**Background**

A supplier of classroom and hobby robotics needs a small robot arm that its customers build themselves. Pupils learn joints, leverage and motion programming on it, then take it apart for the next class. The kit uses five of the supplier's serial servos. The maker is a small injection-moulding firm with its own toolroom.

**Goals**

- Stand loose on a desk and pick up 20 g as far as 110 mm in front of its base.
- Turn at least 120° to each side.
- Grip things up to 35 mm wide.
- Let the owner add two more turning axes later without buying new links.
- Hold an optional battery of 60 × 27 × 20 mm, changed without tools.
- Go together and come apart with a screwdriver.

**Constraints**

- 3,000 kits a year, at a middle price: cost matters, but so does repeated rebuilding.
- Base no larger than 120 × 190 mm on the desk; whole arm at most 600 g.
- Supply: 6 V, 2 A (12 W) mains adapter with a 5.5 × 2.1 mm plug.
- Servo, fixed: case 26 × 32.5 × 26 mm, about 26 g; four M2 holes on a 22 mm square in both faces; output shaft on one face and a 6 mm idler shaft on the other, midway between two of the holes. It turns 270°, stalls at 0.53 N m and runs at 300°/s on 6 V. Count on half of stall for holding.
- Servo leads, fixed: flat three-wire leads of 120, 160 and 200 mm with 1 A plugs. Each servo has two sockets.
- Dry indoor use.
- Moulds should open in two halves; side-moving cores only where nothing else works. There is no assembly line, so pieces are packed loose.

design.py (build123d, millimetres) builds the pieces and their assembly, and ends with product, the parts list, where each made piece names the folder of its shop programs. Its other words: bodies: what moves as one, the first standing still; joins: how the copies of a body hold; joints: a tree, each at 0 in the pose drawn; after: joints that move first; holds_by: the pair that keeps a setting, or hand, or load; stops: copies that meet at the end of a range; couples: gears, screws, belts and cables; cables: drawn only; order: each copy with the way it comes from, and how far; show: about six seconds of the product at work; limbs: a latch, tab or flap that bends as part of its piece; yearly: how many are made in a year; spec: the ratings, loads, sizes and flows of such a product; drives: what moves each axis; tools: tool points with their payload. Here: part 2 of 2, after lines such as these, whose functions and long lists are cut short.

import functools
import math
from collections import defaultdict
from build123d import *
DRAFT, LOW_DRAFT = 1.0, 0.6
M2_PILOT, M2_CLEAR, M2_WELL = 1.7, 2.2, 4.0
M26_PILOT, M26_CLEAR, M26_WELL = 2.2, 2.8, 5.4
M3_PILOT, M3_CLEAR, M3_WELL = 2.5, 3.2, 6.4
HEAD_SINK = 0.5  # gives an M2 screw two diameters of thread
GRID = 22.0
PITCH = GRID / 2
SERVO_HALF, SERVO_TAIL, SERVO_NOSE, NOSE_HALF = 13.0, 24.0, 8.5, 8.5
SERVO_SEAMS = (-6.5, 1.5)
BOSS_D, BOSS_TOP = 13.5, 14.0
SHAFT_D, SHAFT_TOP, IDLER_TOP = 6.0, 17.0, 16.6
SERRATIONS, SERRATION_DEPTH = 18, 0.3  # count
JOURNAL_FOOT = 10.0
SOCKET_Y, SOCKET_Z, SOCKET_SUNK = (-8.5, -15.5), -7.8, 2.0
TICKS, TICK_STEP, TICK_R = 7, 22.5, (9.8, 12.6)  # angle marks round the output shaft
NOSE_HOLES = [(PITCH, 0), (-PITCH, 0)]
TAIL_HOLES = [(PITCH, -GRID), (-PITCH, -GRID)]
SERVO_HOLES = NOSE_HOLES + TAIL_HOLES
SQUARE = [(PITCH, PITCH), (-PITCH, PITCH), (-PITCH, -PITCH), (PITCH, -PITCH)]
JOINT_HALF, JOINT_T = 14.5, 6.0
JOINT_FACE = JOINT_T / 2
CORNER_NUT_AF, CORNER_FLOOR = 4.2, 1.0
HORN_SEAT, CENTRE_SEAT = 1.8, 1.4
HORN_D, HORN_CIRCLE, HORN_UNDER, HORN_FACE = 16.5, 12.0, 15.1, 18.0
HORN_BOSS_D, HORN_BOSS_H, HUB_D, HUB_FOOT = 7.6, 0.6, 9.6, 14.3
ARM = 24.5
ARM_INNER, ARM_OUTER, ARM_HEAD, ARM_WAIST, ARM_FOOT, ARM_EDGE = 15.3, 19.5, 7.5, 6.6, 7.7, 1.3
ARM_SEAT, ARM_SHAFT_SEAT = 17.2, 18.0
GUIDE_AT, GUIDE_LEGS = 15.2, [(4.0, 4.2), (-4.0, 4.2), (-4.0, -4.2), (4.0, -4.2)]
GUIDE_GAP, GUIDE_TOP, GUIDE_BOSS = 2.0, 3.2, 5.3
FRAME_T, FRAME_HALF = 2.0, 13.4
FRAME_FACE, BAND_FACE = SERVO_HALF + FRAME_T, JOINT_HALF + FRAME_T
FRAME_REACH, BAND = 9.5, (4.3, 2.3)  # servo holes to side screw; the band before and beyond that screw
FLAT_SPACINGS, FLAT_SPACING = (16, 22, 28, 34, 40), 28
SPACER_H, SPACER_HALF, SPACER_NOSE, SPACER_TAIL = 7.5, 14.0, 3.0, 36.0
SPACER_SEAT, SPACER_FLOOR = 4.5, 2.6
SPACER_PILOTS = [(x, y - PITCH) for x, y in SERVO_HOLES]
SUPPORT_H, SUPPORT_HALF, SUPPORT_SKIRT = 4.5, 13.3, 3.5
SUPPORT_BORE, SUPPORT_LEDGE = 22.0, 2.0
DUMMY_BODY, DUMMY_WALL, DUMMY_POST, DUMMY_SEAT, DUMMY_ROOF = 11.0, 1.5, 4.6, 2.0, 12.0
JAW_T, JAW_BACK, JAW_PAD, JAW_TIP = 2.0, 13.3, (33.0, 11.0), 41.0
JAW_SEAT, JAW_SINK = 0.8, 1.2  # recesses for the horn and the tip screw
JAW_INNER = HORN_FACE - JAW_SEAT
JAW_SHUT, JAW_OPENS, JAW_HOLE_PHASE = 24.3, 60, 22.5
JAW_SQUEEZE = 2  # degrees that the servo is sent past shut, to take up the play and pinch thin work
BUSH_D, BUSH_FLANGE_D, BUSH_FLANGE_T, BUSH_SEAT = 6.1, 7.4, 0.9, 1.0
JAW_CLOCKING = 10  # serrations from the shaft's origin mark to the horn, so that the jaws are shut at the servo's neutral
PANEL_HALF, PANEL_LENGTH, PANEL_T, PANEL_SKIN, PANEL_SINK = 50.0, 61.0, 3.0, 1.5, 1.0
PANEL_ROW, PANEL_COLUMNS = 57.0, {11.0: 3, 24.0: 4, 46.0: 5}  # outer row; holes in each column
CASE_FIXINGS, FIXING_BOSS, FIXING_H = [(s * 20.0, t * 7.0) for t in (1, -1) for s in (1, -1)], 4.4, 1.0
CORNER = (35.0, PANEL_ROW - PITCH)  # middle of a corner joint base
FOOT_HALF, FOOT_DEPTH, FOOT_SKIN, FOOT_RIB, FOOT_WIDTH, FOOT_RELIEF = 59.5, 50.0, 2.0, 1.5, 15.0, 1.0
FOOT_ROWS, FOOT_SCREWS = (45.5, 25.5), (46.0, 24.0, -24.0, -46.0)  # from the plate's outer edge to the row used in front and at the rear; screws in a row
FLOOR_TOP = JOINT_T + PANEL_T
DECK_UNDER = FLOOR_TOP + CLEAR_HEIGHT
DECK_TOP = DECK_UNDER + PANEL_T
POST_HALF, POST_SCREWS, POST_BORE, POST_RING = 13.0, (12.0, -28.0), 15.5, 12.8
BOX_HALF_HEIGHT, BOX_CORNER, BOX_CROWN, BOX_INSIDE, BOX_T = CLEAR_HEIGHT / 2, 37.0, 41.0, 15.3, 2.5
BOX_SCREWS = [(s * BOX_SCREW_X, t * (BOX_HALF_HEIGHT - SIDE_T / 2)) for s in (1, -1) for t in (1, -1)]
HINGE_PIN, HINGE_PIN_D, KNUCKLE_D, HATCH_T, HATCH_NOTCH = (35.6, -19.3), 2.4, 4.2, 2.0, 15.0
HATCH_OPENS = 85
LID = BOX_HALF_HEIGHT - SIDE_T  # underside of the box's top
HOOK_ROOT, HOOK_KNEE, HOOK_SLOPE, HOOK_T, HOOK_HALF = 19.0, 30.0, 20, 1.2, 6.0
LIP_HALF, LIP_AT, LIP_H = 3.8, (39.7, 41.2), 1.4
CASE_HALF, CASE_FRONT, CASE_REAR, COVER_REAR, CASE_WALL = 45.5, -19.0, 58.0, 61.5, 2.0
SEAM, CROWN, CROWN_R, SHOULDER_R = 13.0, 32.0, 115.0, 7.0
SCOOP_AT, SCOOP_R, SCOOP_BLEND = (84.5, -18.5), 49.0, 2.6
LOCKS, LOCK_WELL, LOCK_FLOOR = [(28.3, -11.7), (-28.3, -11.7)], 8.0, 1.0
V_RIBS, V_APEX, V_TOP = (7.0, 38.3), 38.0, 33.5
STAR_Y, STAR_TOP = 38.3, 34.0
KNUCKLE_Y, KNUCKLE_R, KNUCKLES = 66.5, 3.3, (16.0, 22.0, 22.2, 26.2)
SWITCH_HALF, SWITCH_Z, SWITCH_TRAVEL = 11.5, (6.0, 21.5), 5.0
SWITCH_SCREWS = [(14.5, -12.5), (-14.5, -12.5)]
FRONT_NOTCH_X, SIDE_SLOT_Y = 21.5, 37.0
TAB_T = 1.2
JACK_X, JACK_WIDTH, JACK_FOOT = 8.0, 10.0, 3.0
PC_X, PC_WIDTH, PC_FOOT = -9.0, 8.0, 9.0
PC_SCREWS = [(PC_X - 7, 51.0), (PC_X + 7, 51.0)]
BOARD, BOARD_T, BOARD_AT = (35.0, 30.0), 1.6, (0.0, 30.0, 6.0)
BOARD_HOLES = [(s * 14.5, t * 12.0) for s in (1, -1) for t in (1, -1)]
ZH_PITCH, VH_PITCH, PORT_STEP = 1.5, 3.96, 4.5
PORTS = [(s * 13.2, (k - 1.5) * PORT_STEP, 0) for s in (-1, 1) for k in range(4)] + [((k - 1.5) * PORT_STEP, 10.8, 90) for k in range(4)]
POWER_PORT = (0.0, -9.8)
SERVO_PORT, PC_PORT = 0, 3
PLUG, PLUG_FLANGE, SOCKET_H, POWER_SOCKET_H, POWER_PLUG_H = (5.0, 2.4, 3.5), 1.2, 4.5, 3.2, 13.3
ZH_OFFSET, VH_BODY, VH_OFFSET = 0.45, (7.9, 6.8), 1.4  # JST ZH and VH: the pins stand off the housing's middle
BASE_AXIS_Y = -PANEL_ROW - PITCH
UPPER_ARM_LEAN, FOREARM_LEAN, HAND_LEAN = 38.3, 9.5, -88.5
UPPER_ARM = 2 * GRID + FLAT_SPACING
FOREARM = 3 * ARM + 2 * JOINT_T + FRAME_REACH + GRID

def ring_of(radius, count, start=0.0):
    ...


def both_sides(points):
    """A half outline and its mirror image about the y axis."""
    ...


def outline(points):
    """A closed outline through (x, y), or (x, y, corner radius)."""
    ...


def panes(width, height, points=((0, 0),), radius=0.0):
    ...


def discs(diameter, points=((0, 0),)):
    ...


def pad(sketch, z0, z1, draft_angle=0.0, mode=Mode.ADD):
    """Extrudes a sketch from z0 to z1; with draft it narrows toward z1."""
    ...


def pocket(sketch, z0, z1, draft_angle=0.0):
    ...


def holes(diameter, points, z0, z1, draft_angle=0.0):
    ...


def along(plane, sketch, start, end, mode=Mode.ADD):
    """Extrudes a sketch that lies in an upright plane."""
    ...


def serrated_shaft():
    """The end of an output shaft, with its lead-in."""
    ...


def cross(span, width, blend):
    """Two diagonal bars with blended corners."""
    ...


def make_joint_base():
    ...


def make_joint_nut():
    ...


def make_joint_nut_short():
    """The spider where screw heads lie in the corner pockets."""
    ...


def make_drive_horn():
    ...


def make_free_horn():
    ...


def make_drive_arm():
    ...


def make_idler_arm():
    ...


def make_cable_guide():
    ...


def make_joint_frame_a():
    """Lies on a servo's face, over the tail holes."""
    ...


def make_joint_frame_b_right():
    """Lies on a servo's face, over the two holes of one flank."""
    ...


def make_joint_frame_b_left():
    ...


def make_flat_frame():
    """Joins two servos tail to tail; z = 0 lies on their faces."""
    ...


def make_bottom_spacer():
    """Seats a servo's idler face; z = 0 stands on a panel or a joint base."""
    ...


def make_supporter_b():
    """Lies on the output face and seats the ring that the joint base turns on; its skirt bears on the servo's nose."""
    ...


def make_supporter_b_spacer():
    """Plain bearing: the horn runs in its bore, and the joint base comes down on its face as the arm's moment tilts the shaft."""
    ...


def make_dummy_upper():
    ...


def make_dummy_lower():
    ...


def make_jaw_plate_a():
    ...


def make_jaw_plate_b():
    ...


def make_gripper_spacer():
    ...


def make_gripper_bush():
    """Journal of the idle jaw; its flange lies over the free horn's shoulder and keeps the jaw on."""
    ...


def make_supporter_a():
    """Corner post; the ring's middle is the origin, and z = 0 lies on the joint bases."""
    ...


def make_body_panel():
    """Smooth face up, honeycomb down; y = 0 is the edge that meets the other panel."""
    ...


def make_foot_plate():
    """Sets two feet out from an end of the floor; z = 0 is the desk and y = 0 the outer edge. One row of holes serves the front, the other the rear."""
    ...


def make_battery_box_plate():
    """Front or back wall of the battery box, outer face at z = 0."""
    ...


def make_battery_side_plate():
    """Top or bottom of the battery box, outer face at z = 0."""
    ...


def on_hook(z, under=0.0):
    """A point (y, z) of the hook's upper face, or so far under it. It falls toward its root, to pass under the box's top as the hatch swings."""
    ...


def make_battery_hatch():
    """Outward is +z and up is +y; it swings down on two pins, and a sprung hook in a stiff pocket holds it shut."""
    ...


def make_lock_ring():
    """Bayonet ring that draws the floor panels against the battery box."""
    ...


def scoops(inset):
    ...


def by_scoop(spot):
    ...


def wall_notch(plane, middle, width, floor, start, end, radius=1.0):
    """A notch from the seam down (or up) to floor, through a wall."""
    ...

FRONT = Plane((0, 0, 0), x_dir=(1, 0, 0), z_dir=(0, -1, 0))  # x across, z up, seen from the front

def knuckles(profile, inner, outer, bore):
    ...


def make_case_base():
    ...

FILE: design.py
@functools.cache
def cover_body(inset):
    """The cover's arched outside, or the room inside it."""
    lean = math.tan(math.radians(DRAFT))
    with BuildSketch() as arch:
        add(outline(both_sides([(CASE_HALF - inset, SEAM), (CASE_HALF - inset - 30 * lean, SEAM + 30)])))
        with Locations((0, CROWN - CROWN_R)):
            Circle(CROWN_R - inset, mode=Mode.INTERSECT)
        fillet(arch.vertices().filter_by(lambda v: v.Y > SEAM + 1 and abs(v.X) > 1), SHOULDER_R - inset)
    with BuildPart() as body:
        along(FRONT, arch.sketch, -COVER_REAR - 5, -CASE_FRONT + 5)
        pad(outline(both_sides([(CASE_HALF + 5, CASE_FRONT + inset), (CASE_HALF + 5, COVER_REAR - inset)])), SEAM, CROWN + 5, DRAFT, Mode.INTERSECT)
        ends = body.faces().filter_by(lambda f: abs(f.normal_at().Y) > 0.9)
        fillet([e for f in ends for e in f.edges() if e.center().Z > SEAM + 0.1], 3 - inset)
        pocket(scoops(inset), SEAM, CROWN + 5, -DRAFT)
        if not inset:
            fillet([e for e in body.edges() if by_scoop(e @ 0.5) and (e @ 0.5).Z > SEAM + 0.1], SCOOP_BLEND)
    return body.part


def make_case_cover():
    ribs, ends, apexes, marks = [], [], [], []
    for y in V_RIBS:
        for side in (1, -1):
            apexes.append((side * V_APEX, y))
            for way in (1, -1):
                ends.append((side * (V_APEX - PITCH), y + way * PITCH))
                marks.append((side * (V_APEX - 4), y + way * 4))
                ribs.append((Pos(side * (V_APEX - PITCH / 2), y + way * PITCH / 2) * Rot(0, 0, -45 * side * way)))
    lobes = [(x, STAR_Y + y) for x, y in SQUARE]
    with BuildPart() as wells:
        pad(discs(LOCK_WELL + 4.4, LOCKS), CROWN, SEAM, DRAFT)
        add(cover_body(CASE_WALL / 2), mode=Mode.INTERSECT)
    with BuildPart() as piece:
        add(cover_body(0))
        # Mounting bosses on the crown: four V ribs and a star
        for rib in ribs:
            pad(rib * panes(math.hypot(PITCH, PITCH) + 4.2, 4.2, radius=2), 23, V_TOP, DRAFT)
        pad(discs(6.2, apexes), 23, V_TOP, DRAFT)
        pad(Pos(0, STAR_Y) * cross(math.hypot(PITCH, PITCH), 3.8, 7) + discs(5.2, lobes), 30.5, STAR_TOP, DRAFT)
        add(cover_body(CASE_WALL), mode=Mode.SUBTRACT)
        holes(6, [(0, STAR_Y - PITCH), (0, STAR_Y + PITCH)], CROWN + 1, CROWN - 0.8)
        holes(M2_PILOT, ends + apexes + lobes, STAR_TOP + 1, SEAM, LOW_DRAFT)
        holes(1.2, marks, STAR_TOP, V_TOP - 3)
        # Wells of the lock screws
        add(wells.part)
        holes(LOCK_WELL + 0.2, LOCKS, CROWN, SEAM + LOCK_FLOOR, DRAFT)
        holes(M26_CLEAR, LOCKS, SEAM, CROWN)
        wall_notch(FRONT, 0, 2 * SWITCH_HALF, SWITCH_Z[1], -CASE_FRONT - 3, -CASE_FRONT + 1, 1.5)
        knuckles(outline([(COVER_REAR - 1, SEAM), (KNUCKLE_Y, SEAM), (KNUCKLE_Y, SEAM + 3), (COVER_REAR - 1, SEAM + 4)]), *KNUCKLES[2:], M26_CLEAR)
    return piece.part


def port_places():
    return [Pos(x, y) * Rot(0, 0, turn) for x, y, turn in PORTS]


def make_control_board():
    with BuildPart() as piece:
        pad(panes(*BOARD), 0, BOARD_T)
        holes(M2_CLEAR, BOARD_HOLES, 0, BOARD_T)
        holes(0.73, [tuple((place * Pos(k * ZH_PITCH, 0)).position)[:2] for place in port_places() for k in (-1, 0, 1)], 0, BOARD_T)
        holes(1.7, [(POWER_PORT[0] + s * VH_PITCH / 2, POWER_PORT[1]) for s in (1, -1)], 0, BOARD_T)
    return piece.part


# ======== Bought parts
def plug_nose(grow=0.0):
    """Section of a JST ZH three-way plug, with its key."""
    return panes(PLUG[0] + grow, PLUG[1] + grow) + panes(1 + grow, 0.6 + grow, [(0, PLUG[1] / 2)])


def servo_socket(k):
    """Place of the plug in one of a servo's two sockets."""
    return Location(Plane((SERVO_HALF - SOCKET_SUNK, SOCKET_Y[k], SOCKET_Z), x_dir=(0, 1, 0), z_dir=(1, 0, 0)))


def make_servo_case():
    plan = outline(both_sides([(SERVO_HALF, -SERVO_TAIL, 1), (SERVO_HALF, 3.5, 7), (NOSE_HALF, SERVO_NOSE, 3)]))
    seam = plan - offset(plan, -0.2)
    with BuildSketch() as ticks:
        with PolarLocations(sum(TICK_R) / 2, TICKS, -90 - TICK_STEP * (TICKS - 1) / 2, TICK_STEP * TICKS):
            Rectangle(TICK_R[1] - TICK_R[0], 0.5)
    with BuildPart() as piece:
        pad(plan, -SERVO_HALF, SERVO_HALF)
        chamfer(piece.edges().filter_by(Plane.XY), 0.3)
        for z in SERVO_SEAMS:
            pocket(seam, z - 0.15, z + 0.15)
        pad(discs(BOSS_D), -BOSS_TOP, BOSS_TOP)
        pad(discs(SHAFT_D), 0, -IDLER_TOP)
        chamfer(piece.edges().group_by(Axis.Z)[0], 0.3)
        pocket(discs(M26_PILOT), -IDLER_TOP, 6 - IDLER_TOP)
        pocket(discs(SHAFT_D + 0.3), BOSS_TOP, JOURNAL_FOOT)
        # The case screws pass two shells from the idler face and bite in the third; the frames' short screws enter the same holes from the output face
        holes(M2_CLEAR, SERVO_HOLES, -SERVO_HALF, SERVO_SEAMS[1])
        holes(M2_PILOT, SERVO_HOLES, SERVO_SEAMS[1], SERVO_HALF)
        pocket(ticks.sketch, SERVO_HALF, SERVO_HALF - 0.2)
        along(Plane.YZ, panes(14.5, 5, [(sum(SOCKET_Y) / 2, SOCKET_Z)]), SERVO_HALF - SOCKET_SUNK, SERVO_HALF, Mode.SUBTRACT)
        for k in (0, 1):
            along(Plane(servo_socket(k)), plug_nose(), -PLUG[2], 0, Mode.SUBTRACT)
        along(Plane.YZ, panes(1.2, 4.5, [(-9 - 2.1 * k, -10) for k in range(4)]), -SERVO_HALF, 1.5 - SERVO_HALF, Mode.SUBTRACT)
    return piece.part


def make_servo_output():
    with BuildPart() as piece:
        pad(discs(SHAFT_D + 0.2), JOURNAL_FOOT + 0.05, BOSS_TOP + 0.1)
        add(serrated_shaft())
        pocket(discs(M3_PILOT), SHAFT_TOP, JOURNAL_FOOT + 1)
        holes(0.6, [(0, 2.1)], SHAFT_TOP, SHAFT_TOP - 0.3)  # marks the origin
    return piece.part


def make_screw(diameter, length, head, height):
    """Cross-recessed; the head bears on z = 0."""
    with BuildPart() as piece:
        pad(discs(diameter), 0, -length)
        pad(discs(head), 0, height)
        chamfer(piece.edges().group_by(Axis.Z)[0], 0.15 * diameter)
        fillet(piece.edges().group_by(Axis.Z)[-1], 0.45 * height)
        pocket(panes(diameter, diameter / 4) + panes(diameter / 4, diameter), height, 0.1)
    return piece.part


def make_lead_plug():
    with BuildPart() as piece:
        pad(plug_nose(0.04), 0, -PLUG[2])
        pad(panes(6, 3), 0, PLUG_FLANGE)
    return piece.part


def make_port_socket():
    with BuildPart() as piece:
        pad(panes(6, 3.5), 0, SOCKET_H)
        pocket(plug_nose(), SOCKET_H, SOCKET_H - PLUG[2])
        pad(discs(0.6, [(k * ZH_PITCH, ZH_OFFSET) for k in (-1, 0, 1)]), 0, -BOARD_T - 1)
    return piece.part


def power_pins(size):
    return discs(size, [(s * VH_PITCH / 2, 0) for s in (1, -1)])


def make_power_socket():
    with BuildPart() as piece:
        pad(panes(*VH_BODY, [(0, VH_OFFSET)]), 0, POWER_SOCKET_H)
        pad(panes(5.5, 1.7, [(0, -2.85)]), 0, POWER_SOCKET_H)
        pad(panes(5.5, 1, [(0, -2.6)]), 0, 9.4)
        pad(power_pins(1.5), -3.7, 10.9)
    return piece.part


def make_power_plug():
    with BuildPart() as piece:
        pad(panes(*VH_BODY, [(0, VH_OFFSET)]), 0, POWER_PLUG_H)
        along(Plane.YZ, outline([(-2, 6.6), (-3.3, 6.6), (-3.3, 2.5), (-4.5, 2.5), (-5.7, 11.5), (-4.2, 11.5), (-4, 8), (-2, 8)]), -2.5, 2.5)  # latch
        pocket(power_pins(1.46), 0, 8)
    return piece.part


def make_power_switch():
    """Slide switch of the harness, as it stands in the case."""
    low, high = SWITCH_Z
    with BuildPart() as piece:
        along(FRONT, panes(2 * SWITCH_HALF - 0.4, high - low - 0.4, [(0, (low + high) / 2)], 1.5), -CASE_FRONT - 3, -CASE_FRONT + 0.5)
        pad(panes(20, 8, [(0, CASE_FRONT + 7)]), low, high - 3)
        pad(panes(2 * SWITCH_SCREWS[0][0] + 6, 6, [(0, SWITCH_SCREWS[0][1])], 2), low, low + TAB_T)
        holes(M26_CLEAR, SWITCH_SCREWS, low, low + TAB_T)
        along(FRONT, panes(4 + SWITCH_TRAVEL, 4.1, [(SWITCH_TRAVEL / 2, (low + high) / 2)]), -CASE_FRONT - 4, -CASE_FRONT + 1, Mode.SUBTRACT)
    return piece.part


def make_switch_slider():
    middle = [(SWITCH_TRAVEL, sum(SWITCH_Z) / 2)]
    with BuildPart() as piece:
        along(FRONT, panes(11, 13, middle, 1.5), -CASE_FRONT + 0.55, -CASE_FRONT + 2.2)
        along(FRONT, panes(4, 4, middle), -CASE_FRONT - 3.95, -CASE_FRONT + 1)
        along(FRONT, discs(1.4, [(SWITCH_TRAVEL - 2.5, middle[0][1] - 1.5)]), -CASE_FRONT + 1.8, -CASE_FRONT + 2.2, Mode.SUBTRACT)
    return piece.part


def make_dc_jack():
    """Moulded socket for a 5.5 x 2.1 mm barrel plug; the case's rear wall stands in its groove."""
    middle = [(JACK_X, (JACK_FOOT + SEAM) / 2)]
    with BuildPart() as piece:
        along(FRONT, panes(JACK_WIDTH, SEAM - JACK_FOOT, middle, 1.5), -COVER_REAR, -CASE_REAR - 0.05)
        along(FRONT, panes(JACK_WIDTH - 2.1, SEAM - JACK_FOOT - 2, middle, 0.6), -COVER_REAR, -CASE_REAR + 10)
        along(FRONT, panes(JACK_WIDTH, SEAM - JACK_FOOT, middle, 1.5), -CASE_REAR + CASE_WALL + 0.2, -CASE_REAR + 10)
        along(FRONT, discs(5.7, middle) - discs(2, middle), -COVER_REAR, -COVER_REAR + 9.5, Mode.SUBTRACT)
    return piece.part


def make_pc_socket():
    """Three-pin socket of the conversion lead, on its tab."""
    with BuildPart() as piece:
        pad(panes(PC_WIDTH - 1, 11, [(PC_X, CASE_REAR - 4.5)]), PC_FOOT, SEAM - 0.4)
        pad(panes(19.6, 5.6, [(PC_X, PC_SCREWS[0][1])], 2), PC_FOOT, PC_FOOT + TAB_T)
        holes(M26_CLEAR, PC_SCREWS, PC_FOOT, PC_FOOT + TAB_T)
        along(FRONT, panes(1, 1, [(PC_X + 2.54 * k, PC_FOOT + 1.8) for k in (-1, 0, 1)]), -CASE_REAR - 1, -CASE_REAR + 4, Mode.SUBTRACT)
    return piece.part


# ======== Where every copy sits, on which link, and at which step it goes in
places, bodies = defaultdict(list), defaultdict(list, base=[])
joins = []
X, Y, Z = Vector(1, 0, 0), Vector(0, 1, 0), Vector(0, 0, 1)
FLIP = Rot(0, 180, 0)


def frame(origin, z_way, y_way):
    return Location(Plane(origin, x_dir=y_way.cross(z_way), z_dir=z_way))


def point(place, *spot):
    return [round(v, 4) for v in (place * Pos(*spot)).position]


def way(place, direction=Z):
    return [round(v, 6) for v in (place * Pos(direction)).position - place.position]


def copy(piece, body, place):
    places[piece].append(place)
    bodies[body].append(f"{piece}-{len(places[piece])}")
    return bodies[body][-1]


def step(names, comes_from, travel=40):
    return {"put": names, "from": comes_from, "travel": travel}


def fit(piece, body, *spots, side=Z, travel=40):
    """Adds copies that go in together, from that side of the first one."""
    return step([copy(piece, body, spot) for spot in spots], way(spots[0], side), travel)


def screws(size, body, place, points, z):
    """Screws whose heads bear on height z of a place."""
    return fit(f"Screw {size}", body, *[place * Pos(x, y, z) for x, y in points])


def unit(name, steps, comes_from, travel=60):
    """Steps that are done aside, and the step that brings the finished unit in."""
    return [{"group": name, "steps": steps}, step([f"@{name}"], comes_from, travel)]


def nut(body, place, piece="Joint nut"):
    """Presses a spider into the joint base at that place; its screws hold it from then on."""
    steps = fit(piece, body, place, side=-Z, travel=12)
    joins.append([steps["put"][0], f"Joint base-{places['Joint base'].index(place) + 1}", "press"])
    return steps


def joint(body, place, comes_from):
    """A joint base with its nut."""
    steps = [fit("Joint base", body, place), nut(body, place)]
    return unit(f"joint {len(places['Joint base'])}", steps, comes_from, 40)


def joint_pair(body, place):
    """Two joint bases, crosswise and flat face to flat face; place is the first one's."""
    second = place * Pos(0, 0, JOINT_T) * FLIP * Rot(0, 0, 90)
    return [
        fit("Joint base", body, place), nut(body, place),
        fit("Joint base", body, second, side=-Z),
        screws("M2x8", body, second * FLIP, SQUARE, -CORNER_FLOOR),
        nut(body, second, "Joint nut short"),
    ]


def servo(body, driven, place, output, comes_from):
    return step([copy("Servo case", body, place), copy("Servo output", driven, output)], comes_from, 60)


def case_screws(body, place, points, head=SERVO_HALF):
    """The servo's own screws, in those holes of its idler face; they are taken out and refitted where a frame goes under their heads."""
    return screws("M2x22", body, place * FLIP, [(-x, y) for x, y in points], head)


def plug(body, place, socket):
    steps = fit("Lead plug", body, place, travel=8)
    joins.append([steps["put"][0], socket, "press"])  # held by the connector's friction bumps, and pulled by hand
    return steps


def arm(piece, body, place):
    return [fit(piece, body, place), screws("M2.6x10", body, place, [(0, ARM)], ARM_SEAT)]


def close_fork(body, held, fork):
    """Retains the idler arm, which stands on its joint base already, and adds the drive arm."""
    return [screws("2.6x4", held, fork * FLIP, [(0, 0)], IDLER_TOP), *arm("Drive arm", body, fork), screws("M3x6", body, fork, [(0, 0)], ARM_SHAFT_SEAT)]


def guide_place(arm_place):
    return arm_place * Pos(0, GUIDE_AT, ARM_OUTER)


def guide(body, arm_place):
    place = guide_place(arm_place)
    return [fit("Cable guide", body, place), screws("M2x6", body, place, GUIDE_LEGS[:1], GUIDE_GAP)]


def joint_frame(piece, body, place, servo_holes, side_screw, size="M2x6"):
    return [fit(piece, body, place), screws(size, body, place, servo_holes, FRAME_FACE), screws("M2.6x10", body, place, [side_screw], BAND_FACE)]


def frame_a(body, place, size="M2x6"):
    return joint_frame("Joint frame A", body, place, TAIL_HOLES, (0, -GRID - FRAME_REACH), size)


def dummy(body, place):
    return [
        fit("Dummy upper", body, place),
        fit("Dummy lower", body, place * FLIP),
        screws("M2x8", body, place * FLIP, [(0, -PITCH)], DUMMY_SEAT),
    ]


def seat(body, spacer, size):
    return [fit("Bottom spacer", body, spacer, side=-Z), screws(size, body, spacer * FLIP, SERVO_HOLES, -SPACER_SEAT)]


def support(body, place):
    face = place * Pos(0, 0, SERVO_HALF)
    plate, ring = fit("Supporter B", body, face), fit("Supporter B spacer", body, face * Pos(0, 0, SUPPORT_LEDGE))
    joins.append([ring["put"][0], plate["put"][0], "press"])
    return [plate, screws("M2x8", body, face, TAIL_HOLES, SUPPORT_H - HEAD_SINK), ring]


def horn_joint(name, body, place):
    """A joint base on a drive horn, clamped to the shaft of the servo or dummy at place."""
    base = place * Pos(0, 0, HORN_FACE + JOINT_FACE) * FLIP
    steps = [fit("Drive horn", body, place), fit("Joint base", body, base, side=-Z), screws("M2x4", body, base * FLIP, ring_of(HORN_CIRCLE / 2, 4, 45), -HORN_SEAT), nut(body, base)]
    return [*unit(name, steps, way(place), 40), screws("M3x8", body, base * FLIP, [(0, 0)], -CENTRE_SEAT)]


# ---- The links: z runs along each one, x along the pitch axes
BASE_SERVO = frame((0, BASE_AXIS_Y, DECK_TOP + SPACER_H + SERVO_HALF), Z, -Y)
SHOULDER = Pos(0, BASE_AXIS_Y, BASE_SERVO.position.Z + HORN_FACE + JOINT_FACE + ARM)
UPPER = SHOULDER * Rot(-UPPER_ARM_LEAN, 0, 0)
FORE = UPPER * Pos(0, 0, UPPER_ARM) * Rot(UPPER_ARM_LEAN - FOREARM_LEAN, 0, 0)
HAND = FORE * Pos(0, 0, FOREARM) * Rot(FOREARM_LEAN - HAND_LEAN, 0, 0)

SHOULDER_FORK, SHOULDER_SERVO = SHOULDER * frame((0, 0, 0), X, -Z), UPPER * frame((0, 0, 0), X, -Z)
ELBOW_SERVO, ELBOW_FORK = UPPER * frame((0, 0, UPPER_ARM), X, Z), FORE * frame((0, 0, 0), X, Z)
FORE_DUMMY_Z = ARM + JOINT_T + FRAME_REACH + GRID
FORE_DUMMY = FORE * frame((0, 0, FORE_DUMMY_Z), Y, Z)
WRIST_FORK, WRIST_SERVO = FORE * frame((0, 0, FOREARM), -X, -Z), HAND * frame((0, 0, 0), -X, -Z)
WRIST_JOINT = HAND * Pos(0, 0, GRID + FRAME_REACH)
HAND_DUMMY_Z = GRID + FRAME_REACH + JOINT_FACE + SPACER_H + SERVO_HALF
HAND_DUMMY = HAND * frame((0, 0, HAND_DUMMY_Z), Z, Y)
GRIPPER_SERVO = HAND * frame((0, 0, HAND_DUMMY_Z + HORN_FACE + JOINT_FACE + FRAME_REACH + PITCH), -X, -Y)
IDLE_PIVOT = GRIPPER_SERVO * Pos(-PITCH, -GRID)
JAW_SLANT = math.degrees(math.atan2(PITCH, GRID))
LOWER_JAW = GRIPPER_SERVO * Rot(0, 0, 180 - JAW_SLANT + JAW_SHUT) * Rot(180, 0, 0)
UPPER_JAW = IDLE_PIVOT * Rot(0, 0, 180 - JAW_SLANT - JAW_SHUT)
CASE = Pos(0, 0, DECK_TOP)
PCB = CASE * Pos(*BOARD_AT)

# ---- Battery box
BOX = Pos(0, 0, FLOOR_TOP + BOX_HALF_HEIGHT)
BOX_FRONT, BOX_BACK = (BOX * frame(s * (BOX_INSIDE + BOX_T) * Y, s * Y, Z) for s in (-1, 1))
BOX_BOTTOM = Pos(0, 0, FLOOR_TOP) * FLIP
HATCHES = {"right hatch": BOX * frame((0, 0, 0), X, Z), "left hatch": BOX * frame((0, 0, 0), -X, Z)}
order = [
    fit("Battery side plate", "base", BOX_BOTTOM),
    fit("Battery box plate", "base", BOX_FRONT),
    step([copy("Battery hatch", name, place) for name, place in HATCHES.items()], [0, 1, 0]),
    fit("Battery side plate", "base", Pos(0, 0, DECK_UNDER)),
    screws("M2x6", "base", BOX_FRONT, BOX_SCREWS, -HEAD_SINK),
    fit("Battery box plate", "base", BOX_BACK),
    screws("M2x6", "base", BOX_BACK, BOX_SCREWS, -HEAD_SINK),
]

# ---- Floor with its corner joint bases and feet, deck with the base servo, and the four posts
ENDS = [Rot(0, 0, 180), Rot(0, 0, 0)]
for end, row in zip(ENDS, FOOT_ROWS):
    floor = end * Pos(0, 0, FLOOR_TOP) * FLIP
    foot = end * Pos(0, PANEL_ROW + row, 0)
    steps = [fit("Body panel", "base", floor)]
    for side in (1, -1):
        corner = end * Pos(side * CORNER[0], CORNER[1], FLOOR_TOP + JOINT_FACE) * FLIP
        steps += joint("base", corner, [0, 0, 1])
        steps += [screws("M2x8", "base", floor * Pos(-side * CORNER[0], CORNER[1]), SQUARE[2:], PANEL_T - PANEL_SINK)]
    steps += [fit("Foot plate", "base", foot, side=-Z), screws("M2x12", "base", foot * FLIP, [(x, -row) for x in FOOT_SCREWS], FOOT_SKIN - JOINT_T)]
    order += unit(f"floor {len(places['Body panel'])}", steps, [0, 0, -1])
order += [{**fit("Lock ring", "base", BOX_BOTTOM, travel=15), "turn": {"at": [0, 0, FLOOR_TOP], "axis": [0, 0, 1], "angle": 45}}]
joins += [["Lock ring-1", "Battery side plate-1", "press"]]  # a snug bayonet that jams on its wedges, and undoes by hand

BASE_SPACER = BASE_SERVO * Pos(0, 0, -SERVO_HALF - SPACER_H)
for end in ENDS:
    deck = end * Pos(0, 0, DECK_UNDER)
    steps = [fit("Body panel", "base", deck)]
    for side in (1, -1):
        corner = deck * Pos(side * CORNER[0], CORNER[1], -JOINT_FACE)
        steps += [*joint("base", corner, [0, 0, -1]), screws("M2x8", "base", corner, SQUARE, JOINT_FACE + PANEL_T - PANEL_SINK)]
    if end is ENDS[0]:
        tower = [servo("base", "turret", BASE_SERVO, BASE_SERVO, [0, 0, 1]), *seat("base", BASE_SPACER, "M2x22"), *support("base", BASE_SERVO)]
        steps += [*unit("base servo", tower, [0, 0, 1]), screws("M2x8", "base", BASE_SPACER * FLIP, SPACER_PILOTS, PANEL_T)]
    order += unit(f"deck {len(places['Body panel']) - 2}", steps, [0, 0, 1])

for side in (1, -1):
    posts = [frame((side * (CORNER[0] + JOINT_HALF), s * CORNER[1], DECK_UNDER - JOINT_FACE - POST_SCREWS[0]), side * X, Z) for s in (-1, 1)]
    order += [fit("Supporter A", "base", *posts), *[screws("M2.6x10", "base", post, [(0, y) for y in POST_SCREWS], FRAME_T) for post in posts]]

# ---- Controller
ON_BOARD = PCB * Pos(0, 0, BOARD_T)
POWER_SOCKET = ON_BOARD * Pos(*POWER_PORT)
PORT_SOCKETS = [ON_BOARD * place * Pos(0, -ZH_OFFSET) for place in port_places()]
BOARD_PLUGS = {k: PORT_SOCKETS[k] * Pos(0, 0, SOCKET_H) for k in (SERVO_PORT, PC_PORT)}
board = [fit("Control board", "base", PCB), fit("Port socket", "base", *PORT_SOCKETS), fit("Power socket", "base", POWER_SOCKET)]
joins += [[name, "Control board-1", "solder"] for name in board[1]["put"] + board[2]["put"]]
HINGE = [CASE * frame((0, KNUCKLE_Y, SEAM), s * X, Z) for s in (1, -1)]
order += [
    fit("Case base", "base", CASE),
    screws("M2x6", "base", CASE, CASE_FIXINGS, CASE_WALL),
    *unit("board", board, [0, 0, 1]),
    screws("M2x6", "base", PCB, BOARD_HOLES, BOARD_T),
    step([copy("Power switch", "base", CASE), copy("Switch slider", "slider", CASE)], [0, 0, 1]),
    screws("2.6x4", "base", CASE, SWITCH_SCREWS, SWITCH_Z[0] + TAB_T),
    fit("PC socket", "base", CASE),
    screws("2.6x4", "base", CASE, PC_SCREWS, PC_FOOT + TAB_T),
    fit("DC jack", "base", CASE),
    fit("Power plug", "base", POWER_SOCKET * Pos(0, 0, POWER_SOCKET_H)),
    *[plug("base", place, f"Port socket-{k + 1}") for k, place in BOARD_PLUGS.items()],
    fit("Case cover", "base", CASE),
    *[screws("M2.6x10", "base", place, [(0, 0)], KNUCKLES[-1]) for place in HINGE],
    screws("2.6x4", "base", CASE, LOCKS, SEAM + LOCK_FLOOR),
]
joins += [["Power plug-1", "Power socket-1", "press"]]  # held by the connector's latch

# ---- Turret
order += [plug("base", BASE_SERVO * servo_socket(k), "Servo case-1") for k in (0, 1)]
order += [*horn_joint("turret", "turret", BASE_SERVO), *arm("Idler arm", "turret", SHOULDER_FORK * FLIP)]

# ---- Upper arm
FLAT_FRAMES = [UPPER * frame((s * SERVO_HALF, 0, UPPER_ARM / 2), s * X, Z) for s in (-1, 1)]
FLAT_SCREWS = [(s * PITCH, t * FLAT_SPACING / 2) for s in (1, -1) for t in (1, -1)]
steps = [
    fit("Flat frame", "upper arm", FLAT_FRAMES[0]),
    servo("upper arm", "turret", SHOULDER_SERVO, SHOULDER_FORK, [1, 0, 0]),
    servo("upper arm", "forearm", ELBOW_SERVO, ELBOW_FORK, [1, 0, 0]),
    fit("Flat frame", "upper arm", FLAT_FRAMES[1]),
    *[screws(size, "upper arm", place, FLAT_SCREWS, FRAME_T) for size, place in zip(("M2x22", "M2x6"), FLAT_FRAMES)],
    *[case_screws("upper arm", place, NOSE_HOLES) for place in (SHOULDER_SERVO, ELBOW_SERVO)],
    *[plug("upper arm", place * servo_socket(k), name) for place, name in [(SHOULDER_SERVO, "Servo case-2"), (ELBOW_SERVO, "Servo case-3")] for k in (0, 1)],
]
order += [*unit("upper arm", steps, [1, 0, 0]), *close_fork("turret", "upper arm", SHOULDER_FORK)]

# ---- Forearm
top = [*joint_pair("forearm", FORE * Pos(0, 0, FORE_DUMMY_Z + ARM)), *arm("Idler arm", "forearm", FORE_DUMMY * FLIP), *arm("Idler arm", "forearm", WRIST_FORK * FLIP)]
steps = [
    *dummy("forearm", FORE_DUMMY),
    fit("Joint frame A", "forearm", FORE_DUMMY),
    screws("M2x6", "forearm", FORE_DUMMY, TAIL_HOLES, FRAME_FACE),
    *unit("elbow joint", joint_pair("forearm", FORE * Pos(0, 0, ARM)), way(FORE, -Y)),
    screws("M2.6x10", "forearm", FORE_DUMMY, [(0, -GRID - FRAME_REACH)], BAND_FACE),
    *frame_a("forearm", FORE_DUMMY * FLIP),
    *unit("wrist joint", top, way(FORE, -Y)),
    *close_fork("forearm", "forearm", FORE_DUMMY),
    *arm("Idler arm", "forearm", ELBOW_FORK * FLIP),
]
order += [*unit("forearm", steps, [-1, 0, 0]), *close_fork("forearm", "upper arm", ELBOW_FORK)]

# ---- Hand
HAND_SPACER = HAND_DUMMY * Pos(0, -GRID, -SERVO_HALF - SPACER_H) * Rot(0, 0, 180)
DRIVE_HORN = LOWER_JAW * Rot(180, 0, 0) * Rot(0, 0, JAW_HOLE_PHASE)
GRIPPER_OUTPUT = DRIVE_HORN * Rot(0, 0, -360 * JAW_CLOCKING / SERRATIONS)
steps = [
    *dummy("hand", HAND_DUMMY),
    *seat("hand", HAND_SPACER, "M2x8"),
    fit("Joint base", "hand", WRIST_JOINT, side=-Z),
    screws("M2x8", "hand", WRIST_JOINT * FLIP, SQUARE, -CORNER_FLOOR),
    nut("hand", WRIST_JOINT, "Joint nut short"),
    *support("hand", HAND_DUMMY),
    *horn_joint("gripper joint", "hand", HAND_DUMMY),
    servo("hand", "forearm", WRIST_SERVO, WRIST_FORK, way(HAND, -Z)),
    *frame_a("hand", WRIST_SERVO),
    *frame_a("hand", WRIST_SERVO * FLIP, "M2x22"),
    case_screws("hand", WRIST_SERVO, NOSE_HOLES),
    *[plug("hand", WRIST_SERVO * servo_socket(k), "Servo case-4") for k in (0, 1)],
    *unit("gripper servo", [servo("hand", "lower jaw", GRIPPER_SERVO, GRIPPER_OUTPUT, [1, 0, 0]), plug("hand", GRIPPER_SERVO * servo_socket(1), "Servo case-5")], way(HAND)),
    *joint_frame("Joint frame B right", "hand", GRIPPER_SERVO, SERVO_HOLES[::2], (PITCH + FRAME_REACH, 0)),
    *joint_frame("Joint frame B left", "hand", GRIPPER_SERVO * FLIP, SERVO_HOLES[1::2], (-PITCH - FRAME_REACH, 0), "M2x22"),
    case_screws("hand", GRIPPER_SERVO, NOSE_HOLES[1:]),
]

# ---- Gripper: each jaw is a plate of each shape, with a joint base between their tips
for face, turn, size in [(IDLE_PIVOT, Rot(0, 0, 0), "M2x6"), (IDLE_PIVOT * FLIP, Rot(180, 0, 0), "M2x22")]:
    steps += [
        fit("Gripper spacer", "hand", face * Pos(0, 0, SERVO_HALF)),
        fit("Free horn", "upper jaw", UPPER_JAW * turn * Rot(0, 0, JAW_HOLE_PHASE)),
        fit("Gripper bush", "hand", face * Pos(0, 0, BOSS_TOP)),
        screws(size, "hand", face, [(0, 0)], BOSS_TOP + BUSH_SEAT),
    ]
steps += [
    fit("Drive horn", "lower jaw", DRIVE_HORN),
    screws("M3x6", "lower jaw", DRIVE_HORN, [(0, 0)], HORN_FACE + HORN_BOSS_H),
    fit("Free horn", "lower jaw", LOWER_JAW * Rot(0, 0, JAW_HOLE_PHASE)),
    screws("2.6x4", "hand", LOWER_JAW, [(0, 0)], IDLER_TOP),
]
for body, jaw in [("lower jaw", LOWER_JAW), ("upper jaw", UPPER_JAW)]:
    for shape, side, pad_y in [("A", jaw, JAW_PAD[1]), ("B", jaw * Rot(180, 0, 0), -JAW_PAD[1])]:
        plate = side * Pos(0, 0, JAW_INNER)
        steps += [fit(f"Jaw plate {shape}", body, plate), screws("M2x4", body, plate, ring_of(HORN_CIRCLE / 2, 4, 90 - JAW_HOLE_PHASE), JAW_T)]
        if shape == "A":
            steps += joint(body, jaw * frame((*JAW_PAD, 0), Y, Z), way(jaw, -Z))
        steps += [screws("M2.6x10", body, plate, [(JAW_PAD[0], pad_y)], JAW_T - JAW_SINK)]
order += [*unit("hand", steps, [-1, 0, 0]), *close_fork("forearm", "hand", WRIST_FORK)]

# ---- Cable guides, once the leads are laid
GUIDES = [("turret", SHOULDER_FORK * FLIP), ("forearm", ELBOW_FORK * FLIP), ("forearm", FORE_DUMMY), ("forearm", WRIST_FORK * FLIP)]
for body, place in GUIDES:
    order += guide(body, place)

# The kit's eight sizes, and the four M2x22 that come in each servo and clamp its three shells
# The M2x4, 2.6x4, M3 and jaw tip screws grip 1.1 to 1.8 diameters at these lengths; the others grip two or more.
# The feet's M2x12 end 1 mm past their nuts, inside the frame.
SCREW_SIZES = {  # thread, length, head diameter, head height, pitch, head form
    "M2x4": (2, 4, 3.5, 0.7, 0.4, "low-head"),
    "M2x6": (2, 6, 3.5, 0.7, 0.4, "low-head"),
    "M2x8": (2, 8, 3.5, 0.7, 0.4, "low-head"),
    "M2x12": (2, 12, 3.5, 0.7, 0.4, "low-head"),
    "M2x22": (2, 22, 3.5, 0.7, 0.4, "servo case"),
    "M2.6x10": (2.6, 10, 4.8, 1.5, 0.45, "binding-head"),
    "2.6x4": (2.6, 4, 6.8, 0.8, 0.45, "flat-head"),
    "M3x6": (3, 6, 6, 1.1, 0.5, "horn"),
    "M3x8": (3, 8, 6, 1.1, 0.5, "horn"),
}

if __name__ == "__main__":

    def copies(name, shape):
        return [place * shape for place in places[name]]

    def screw_copies(size):
        return copies(f"Screw {size}", make_screw(*SCREW_SIZES[size][:4]))

    assembly = Compound(children=[
        *copies("Body panel", make_body_panel()),  # Body panel
        *copies("Foot plate", make_foot_plate()),  # Foot plate

        *copies("Battery box plate", make_battery_box_plate()),  # Battery box plate
        *copies("Battery side plate", make_battery_side_plate()),  # Battery side plate
        *copies("Battery hatch", make_battery_hatch()),  # Battery hatch
        *copies("Lock ring", make_lock_ring()),  # Lock ring
        *copies("Supporter A", make_supporter_a()),  # Supporter A
        *copies("Joint base", make_joint_base()),  # Joint base
        *copies("Joint nut", make_joint_nut()),  # Joint nut
        *copies("Joint nut short", make_joint_nut_short()),  # Joint nut short
        *copies("Case base", make_case_base()),  # Case base
        *copies("Case cover", make_case_cover()),  # Case cover
        *copies("Control board", make_control_board()),  # Control board
        *copies("Bottom spacer", make_bottom_spacer()),  # Bottom spacer
        *copies("Supporter B", make_supporter_b()),  # Supporter B
        *copies("Supporter B spacer", make_supporter_b_spacer()),  # Supporter B spacer
        *copies("Drive horn", make_drive_horn()),  # Drive horn
        *copies("Free horn", make_free_horn()),  # Free horn
        *copies("Drive arm", make_drive_arm()),  # Drive arm
        *copies("Idler arm", make_idler_arm()),  # Idler arm
        *copies("Flat frame", make_flat_frame()),  # Flat frame
        *copies("Joint frame A", make_joint_frame_a()),  # Joint frame A
        *copies("Joint frame B right", make_joint_frame_b_right()),  # Joint frame B right
        *copies("Joint frame B left", make_joint_frame_b_left()),  # Joint frame B left
        *copies("Dummy upper", make_dummy_upper()),  # Dummy upper
        *copies("Dummy lower", make_dummy_lower()),  # Dummy lower
        *copies("Jaw plate A", make_jaw_plate_a()),  # Jaw plate A
        *copies("Jaw plate B", make_jaw_plate_b()),  # Jaw plate B
        *copies("Gripper spacer", make_gripper_spacer()),  # Gripper spacer
        *copies("Gripper bush", make_gripper_bush()),  # Gripper bush
        *copies("Cable guide", make_cable_guide()),  # Cable guide
        *copies("Servo case", make_servo_case()),  # Servo case
        *copies("Servo output", make_servo_output()),  # Servo output
        *copies("Power switch", make_power_switch()),  # Power switch
        *copies("Switch slider", make_switch_slider()),  # Switch slider
        *copies("DC jack", make_dc_jack()),  # DC jack
        *copies("PC socket", make_pc_socket()),  # PC socket
        *copies("Port socket", make_port_socket()),  # Port socket
        *copies("Power socket", make_power_socket()),  # Power socket
        *copies("Power plug", make_power_plug()),  # Power plug
        *copies("Lead plug", make_lead_plug()),  # Lead plug
        *screw_copies("M2x4"),  # Screw M2x4
        *screw_copies("M2x6"),  # Screw M2x6
        *screw_copies("M2x8"),  # Screw M2x8
        *screw_copies("M2x12"),  # Screw M2x12
        *screw_copies("M2x22"),  # Screw M2x22
        *screw_copies("M2.6x10"),  # Screw M2.6x10
        *screw_copies("2.6x4"),  # Screw 2.6x4
        *screw_copies("M3x6"),  # Screw M3x6
        *screw_copies("M3x8"),  # Screw M3x8
    ])


# ======== Leads
WIRE_D, WIRE_PITCH, POWER_WIRE_D, WIRE_ARCH = 1.0, 1.1, 1.3, 4.7


def run(body, place, *stations):
    """Stations (x, y, z, the way the flat lead's width lies) on a link."""
    return [(body, Vector(point(place, x, y, z)), Vector(way(place, across)), None, WIRE_PITCH) for x, y, z, across in stations]


def at_plug(body, place, heading):
    return [(body, Vector(point(place, 0, 0, PLUG_FLANGE)), Vector(way(place, X)), Vector(way(place, heading * Z)), ZH_PITCH)]


def under_guide(number, *stations):
    """Stations (x, y, heading) between the legs of a guide; +y is toward the arm's foot."""
    body, place = GUIDES[number][0], guide_place(GUIDES[number][1])
    return [(body, Vector(point(place, x, y, GUIDE_GAP / 2)), Vector(way(place, heading.cross(Z))), Vector(way(place, heading)), WIRE_PITCH) for x, y, heading in stations]


TO_FOOT, TO_SHAFT, ROUND_LEG = [(-0.6, -6, Y), (-0.6, 6, Y)], [(-0.6, 6, -Y), (-0.6, -6, -Y)], [(-6, 0.3, X), (0.3, -6, -Y)]


def lead(*runs):
    """A flat lead of three wires: signal, supply and ground. It twists on its way so that each keeps its pin in both keyed plugs."""
    stations, wires, last = sum(runs, []), [[], [], []], None
    for k, (body, spot, across, heading, pitch) in enumerate(stations):
        heading = heading or ((stations[k + 1][1] - spot).normalized() + (spot - stations[k - 1][1]).normalized()).normalized()
        across = (across - heading * across.dot(heading)).normalized()
        last = -across if 0 < k < len(stations) - 1 and across.dot(last) < 0 else across
        for side, wire in zip((-1, 0, 1), wires):
            wire.append([body, [round(v, 2) for v in spot + last * side * pitch], [round(v, 3) for v in heading]])
    return [{"d": WIRE_D, "finish": "black rubber", "through": wire} for wire in wires]


def power_wire(colour, *stations):
    return {"d": POWER_WIRE_D, "finish": f"{colour} rubber", "through": [["base", point(CASE, *spot), list(heading)] for spot, heading in stations]}


WORLD = Location()
PLUG_TOP = BOARD_AT[2] + BOARD_T + POWER_SOCKET_H + POWER_PLUG_H
PLUG_Y, SWITCH_BACK = BOARD_AT[1] + POWER_PORT[1], CASE_FRONT + 11

# One rail: 6 V, 2 A from the mains adapter, through the DC jack, the slide switch and the VH plug to the board. There a
# resettable 2 A fuse holds a battery (not in the kit; 7.4 V at most) to the adapter's limit. The switch is the only stop by hand, and cuts
# everything. The board's regulator makes 5 V for its own logic. A sensor there reads port 1's current.
# There are no brakes, fans or other sensors beside the servos' own.
# Servo port 1 carries the rail and bus 1 to the base servo; each servo holds its motor driver and potentiometer, and hands rail
# and bus on from its second socket: shoulder, elbow, wrist, gripper. The servos' sockets and the kit's five leads set this one chain.
# A servo takes an estimated 1.7 A for each N m, 0.9 A at stall. Within the working reach the joints hold 0.5 N m together and the
# grip 0.05, which is 0.95 A on the first 1 A plugs. Starts and stalls pass that rating, up to the supply's 2 A, so the board cuts
# port 1 when more than 1 A lasts half a second, and refuses poses that ask the arm's joints together for more than 0.53 N m.
# The PC port reaches the rear wall through the conversion lead.
cables = [
    power_wire("red", ((JACK_X + 2.5, 51, SEAM), Z), ((14, 43, 22), -Y), ((20, 20, 18), -Y), ((10, 2, 13), (-0.6, -0.8, 0)), ((6, SWITCH_BACK, 12), -Y)),
    power_wire("red", ((0, SWITCH_BACK, 12), Y), ((1, 5, 21), (0, 0.7, 0.7)), ((VH_PITCH / 2, PLUG_Y - WIRE_ARCH, PLUG_TOP + WIRE_ARCH), Y), ((VH_PITCH / 2, PLUG_Y, PLUG_TOP), -Z)),
    power_wire("black", ((JACK_X - 2.5, 51, SEAM), Z), ((3, 41, 24), (-0.2, -1, 0.3)), ((-VH_PITCH / 2, PLUG_Y + WIRE_ARCH, PLUG_TOP + WIRE_ARCH), -Y), ((-VH_PITCH / 2, PLUG_Y, PLUG_TOP), -Z)),
    *lead(
        at_plug("base", BOARD_PLUGS[PC_PORT], 1),
        run("base", CASE, (-12.5, 39, 19.5, X), (PC_X - 1, 46.5, 21, X)),
        at_plug("base", CASE * Pos(PC_X, 50, SEAM - 0.4 - PLUG_FLANGE), -1),
    ),
    *lead(  # 120 mm: board to base servo, with a bow in the case
        at_plug("base", BOARD_PLUGS[SERVO_PORT], 1),
        run("base", CASE, (-14, 25, 20, X), (-19, 31.5, 22, X + Y - Z), (-27, 30, 18.5, Z), (-29, 21, 14, Z), (-25, 9, 12, X + Z), (-FRONT_NOTCH_X, -2, 11.5, X)),
        run("base", CASE, (-FRONT_NOTCH_X, -12, 11.5, X), (-FRONT_NOTCH_X, -21, 11.5, X), (-23, -33, 9.5, X), (-24, -44, 10.5, X), (-20, -51, 12.4, X + Y)),
        at_plug("base", BASE_SERVO * servo_socket(1), -1),
    ),
    *lead(  # 160 mm: base to shoulder, loose all the way from its plug to the guide
        at_plug("base", BASE_SERVO * servo_socket(0), 1),
        # An open loop over the deck pays out as the turret turns, to either end of its range
        run("base", WORLD, (-21, -57, 74, Y + Z - X), (-26.5, -54, 76, Y + Z), (-31.5, -49.5, 72, Y - Z), (-30, -48, 66.5, X + Y), (-23.5, -54, 61, X + Y)),
        run("base", WORLD, (-18, -59, 60, X), (-17, -66.5, 59, X + Y + Z), (-19.5, -73, 61.5, Y + Z), (-22, -73, 69, Y + Z - X)),
        under_guide(0, *TO_SHAFT),
        run("turret", SHOULDER, (-20.8, -1, 0, Y)),
        run("upper arm", SHOULDER, (-21, -7, 10, Y), (-16, -10, 16, Y + Z), (-10.5, -8, 16.8, Y + Z)),
        at_plug("upper arm", SHOULDER_SERVO * servo_socket(0), -1),
    ),
    *lead(  # 120 mm: shoulder to elbow, coiled once between the flat frames
        at_plug("upper arm", SHOULDER_SERVO * servo_socket(1), 1),
        run("upper arm", UPPER, (-7.8, -16.8, 19.8, X - Y + Z), (-7.5, -15, 26, X), (-8.5, -7, 28, X), (-10, 3, 28.5, X), (-10, 10.5, 36, X - Y), (-9.5, 0, 44.5, Z)),
        run("upper arm", UPPER, (-8, -9, 37, X - Y), (-5.5, 0, 31, X), (-5, 10.5, 35, X), (-7, 15.4, 45, X), (-7.8, 16.2, 52.4, X - Y - Z)),
        at_plug("upper arm", ELBOW_SERVO * servo_socket(1), -1),
    ),
    *lead(  # 200 mm: elbow to wrist, wound round the dummy servo
        at_plug("upper arm", ELBOW_SERVO * servo_socket(0), 1),
        run("upper arm", UPPER, (-10.6, 16.2, 64.6, Z), (-16, 15, 66.8, Z), (-20, 7.8, 71, Y + Z)),
        run("forearm", FORE, (-20.4, 2, 5.2, Y)),
        under_guide(1, *TO_FOOT),
        run("forearm", FORE, (-19.8, 3.2, 27.8, Y), (-14.8, 10, 42, Y), (-10.4, 16.4, 53, X + Y), (-5.2, 20.8, 63, X)),
        under_guide(2, *TO_FOOT),
        run("forearm", FORE, (4, 20.2, 88.8, X - Z), (11.6, 15.8, 94.8, Z), (17.4, 11.2, 99.2, Z)),
        under_guide(3, *ROUND_LEG),
        run("forearm", FORE, (20.6, -1.8, 113.6, Y)),
        run("hand", HAND, (19.8, 6.6, 3.8, Z), (14.4, 16.4, 5.6, Z), (10.2, 16.2, 7.8, Z)),
        at_plug("hand", WRIST_SERVO * servo_socket(0), -1),
    ),
    *lead(  # 160 mm: wrist to gripper, once round the hand
        at_plug("hand", WRIST_SERVO * servo_socket(1), 1),
        run("hand", HAND, (6.4, 16.8, 18.8, 2 * X + Y - Z), (1.2, 16.6, 29.4, X), (-3.4, 15.8, 39.8, X), (-7.4, 12.6, 45.2, X + Z), (-13, 3.8, 50, Z), (-14.4, -5, 54, Z)),
        run("hand", HAND, (-14.8, -19, 58.6, Z), (-12.8, -24.2, 60.4, Z), (0, -25, 62, Z), (12, -25, 63, Z), (14.4, -21, 63.4, Z), (14, -5.2, 65.4, Z)),
        run("hand", HAND, (13.2, 5.2, 67, Z), (11.6, 14.8, 70.6, Y - Z), (9.2, 16.6, 78.2, Y)),
        at_plug("hand", GRIPPER_SERVO * servo_socket(1), -1),
    ),
]


def moulded(material, finish, *names):
    return {name: {"folder": name.lower().replace(" ", "_"), "material": material, "finish": finish} for name in names}


def bought(name, finish, material, grams):
    return {"bought": name, "finish": finish, "material": material, "grams": grams}


def hinge(name, on, moves, place, axis, span):
    return {"name": name, "type": "hinge", "on": on, "moves": moves, "at": point(place, 0, 0, 0), "axis": axis, "range": span}


def drive(joint_name, number):
    return {"joint": joint_name, "by": [f"Servo case-{number}", f"Servo output-{number}"], "rated": SERVO_STALL / 2, "peak": SERVO_STALL, "speed": SERVO_SPEED, "brake": False}


def about(lean, back, forward):
    return [round(lean - back, 1), round(lean + forward, 1)]


BLACK, PALE = "#26282c plastic", "#d9dbde plastic"
SERVO_STALL, SERVO_SPEED = 0.53, 300
SERVO = f"KRS-3302 serial bus servo, 6 to 7.4 V, {SERVO_STALL} N m at 6 V"
SWITCH = "slide switch 30 V 3 A with harness"
SERVO_SWING = 135
ARM_SWING, WRIST_SWING = 111, 115  # the servo could go on, but there the link's frames reach the fork's joint base
LEAD_SWING = 100  # toward the sockets' flank, where the leads then still pass the joint base by 1.5 mm
HOOK_Y, HOOK_BENDS = on_hook(HOOK_ROOT, HOOK_T / 2)[0], 7

product = {
    "name": "Five-servo desktop robot arm kit",
    "yearly": 3000,
    "pieces": {
        **moulded("PA6-GF30", BLACK, "Joint base", "Drive arm", "Idler arm", "Drive horn", "Free horn", "Flat frame", "Joint frame A", "Joint frame B right", "Joint frame B left"),
        **moulded("PA6-GF30", BLACK, "Supporter A", "Supporter B", "Bottom spacer", "Dummy upper", "Dummy lower", "Jaw plate A", "Jaw plate B"),
        **moulded("PA6", BLACK, "Joint nut", "Joint nut short"),
        **moulded("PA6", "#c9ced4 plastic", "Cable guide"),
        **moulded("acetal (POM)", BLACK, "Supporter B spacer", "Gripper spacer", "Gripper bush"),
        **moulded("ABS", PALE, "Body panel", "Foot plate", "Case base", "Case cover"),
        **moulded("PC", "#cfd1d6 plastic", "Battery box plate", "Battery side plate", "Battery hatch", "Lock ring"),
        "Control board": {"folder": "control_board", "material": "FR4", "finish": "green"},
        "Servo case": bought(SERVO, BLACK, "PA6-GF30", 25.4),
        "Servo output": bought(SERVO, BLACK, "PA6-GF30", 1.0),
        "Power switch": bought(SWITCH, "black plastic", "PA6", 3.5),
        "Switch slider": bought(SWITCH, "black plastic", "PA6", 0.4),
        "DC jack": bought("DC jack lead 5.5 x 2.1 mm, 3 A", "black plastic", "PVC", 2.5),
        "PC socket": bought("ZH conversion lead with three-pin socket", "black plastic", "PA6", 1.0),
        "Port socket": bought("JST B3B-ZR connector, 3 way, 1 A", "white plastic", "PA6", 0.1),
        "Power socket": bought("JST B2P-VH-B connector, 2 way, 10 A", "white plastic", "PA6", 0.5),
        "Power plug": bought("JST VHR-2N plug, 10 A", "white plastic", "PA6", 0.7),
        "Lead plug": bought("JST ZHR-3 plug of a servo lead", "white plastic", "PA6", 0.1),
        **{
            f"Screw {size}": {
                "bought": f"{size} {form} screw, cross recess, thread-forming in plastic",
                "finish": "nickel steel",
                "material": "cold-heading steel C10C",
                "threads": [{"male": True, "d": d, "pitch": -pitch, "from": [0, 0, 0], "to": [0, 0, -length]}],
            }
            for size, (d, length, _, _, pitch, form) in SCREW_SIZES.items()
        },
    },
    "bodies": dict(bodies),
    "joins": joins,
    # Working reach: 145 mm from the base axis, picking 20 g off the table with the hand 20 degrees from plumb. The shoulder then holds
    # 0.22 N m, and the centre of mass lies at least 20 mm inside the feet. The kit stands loose and tips from about 0.34 N m. The level
    # arm would ask 0.47 N m with its load, so the board refuses poses that ask any joint for more than its rating, 0.265 N m.
    "joints": [
        hinge("yaw", "base", "turret", BASE_SERVO, [0, 0, 1], [-SERVO_SWING, SERVO_SWING]),
        hinge("shoulder", "turret", "upper arm", SHOULDER, [1, 0, 0], about(UPPER_ARM_LEAN, ARM_SWING, LEAD_SWING)),
        hinge("elbow", "upper arm", "forearm", FORE, [1, 0, 0], about(FOREARM_LEAN - UPPER_ARM_LEAN, LEAD_SWING, ARM_SWING)),
        hinge("wrist", "forearm", "hand", HAND, [1, 0, 0], about(HAND_LEAN - FOREARM_LEAN, LEAD_SWING, WRIST_SWING)),
        hinge("gripper", "hand", "lower jaw", GRIPPER_SERVO, [1, 0, 0], [-JAW_SQUEEZE, JAW_OPENS]),
        hinge("idle jaw", "hand", "upper jaw", IDLE_PIVOT, [1, 0, 0], [-JAW_OPENS, JAW_SQUEEZE]),
        {"name": "switch", "type": "slide", "on": "base", "moves": "slider", "at": point(CASE, SWITCH_TRAVEL, CASE_FRONT, sum(SWITCH_Z) / 2), "axis": [1, 0, 0], "range": [-SWITCH_TRAVEL, 0], "holds_by": ["Switch slider-1", "Power switch-1"]},
        *[
            {**hinge(name, "base", name, place * Pos(0, HINGE_PIN[1], HINGE_PIN[0]), way(place, X), [0, HATCH_OPENS]), "after": {f"{name} hook": HOOK_BENDS}, "holds_by": [bodies[name][0], "Battery side plate-2"]}
            for name, place in HATCHES.items()
        ],
    ],
    "limbs": [
        {"name": f"{name} hook", "of": bodies[name][0], "box": [[-HOOK_HALF - 0.5, HOOK_Y - 1, HOOK_ROOT + 0.2], [HOOK_HALF + 0.5, LID + 2, LIP_AT[1] + 0.5]], "at": point(place, 0, HOOK_Y, HOOK_ROOT + 0.2), "axis": way(place, X), "range": [0, HOOK_BENDS]}
        for name, place in HATCHES.items()
    ],
    "stops": [
        *[{"joint": "switch", "at": at, "between": ["Switch slider-1", "Power switch-1"]} for at in (-SWITCH_TRAVEL, 0)],
        *[{"joint": name, "at": 0, "between": [bodies[name][0], "Battery side plate-2"]} for name in HATCHES],
        *[{"joint": name, "at": HATCH_OPENS, "between": [bodies[name][0], "Body panel-1"]} for name in HATCHES],
    ],
    "couples": [{"follows": "idle jaw", "drive": "gripper", "ratio": -1, "between": ["Jaw plate B-2", "Jaw plate A-1"]}],
    "drives": [drive("yaw", 1), drive("shoulder", 2), drive("elbow", 3), drive("wrist", 4), drive("gripper", 5)],
    "tools": [{"on": next(name for name in bodies["lower jaw"] if name.startswith("Joint base")), "at": point(LOWER_JAW, JAW_PAD[0] + PITCH, JAW_PAD[1] - JOINT_FACE, 0), "payload_kg": 0.02}],
    "cables": cables,
    "order": order,
    "show": [
        {"move": {"yaw": -35, "gripper": 40}, "seconds": 1},
        {"move": {"shoulder": 50, "elbow": 70, "wrist": -40}, "seconds": 1.3},
        {"move": {"gripper": 5}, "seconds": 0.5},
        {"move": {"shoulder": 15, "elbow": 40, "wrist": -30}, "seconds": 0.9},
        {"move": {"yaw": 35}, "seconds": 1},
        {"move": {"shoulder": 45, "elbow": 75, "wrist": -40}, "seconds": 0.8},
        {"move": {"gripper": 40}, "seconds": 0.4},
        {"move": {"yaw": 0, "shoulder": 0, "elbow": 0, "wrist": 0, "gripper": 0}, "seconds": 1.2},
    ],
    "spec": {"grams": 557, "volts": 6, "watts": 12},
}
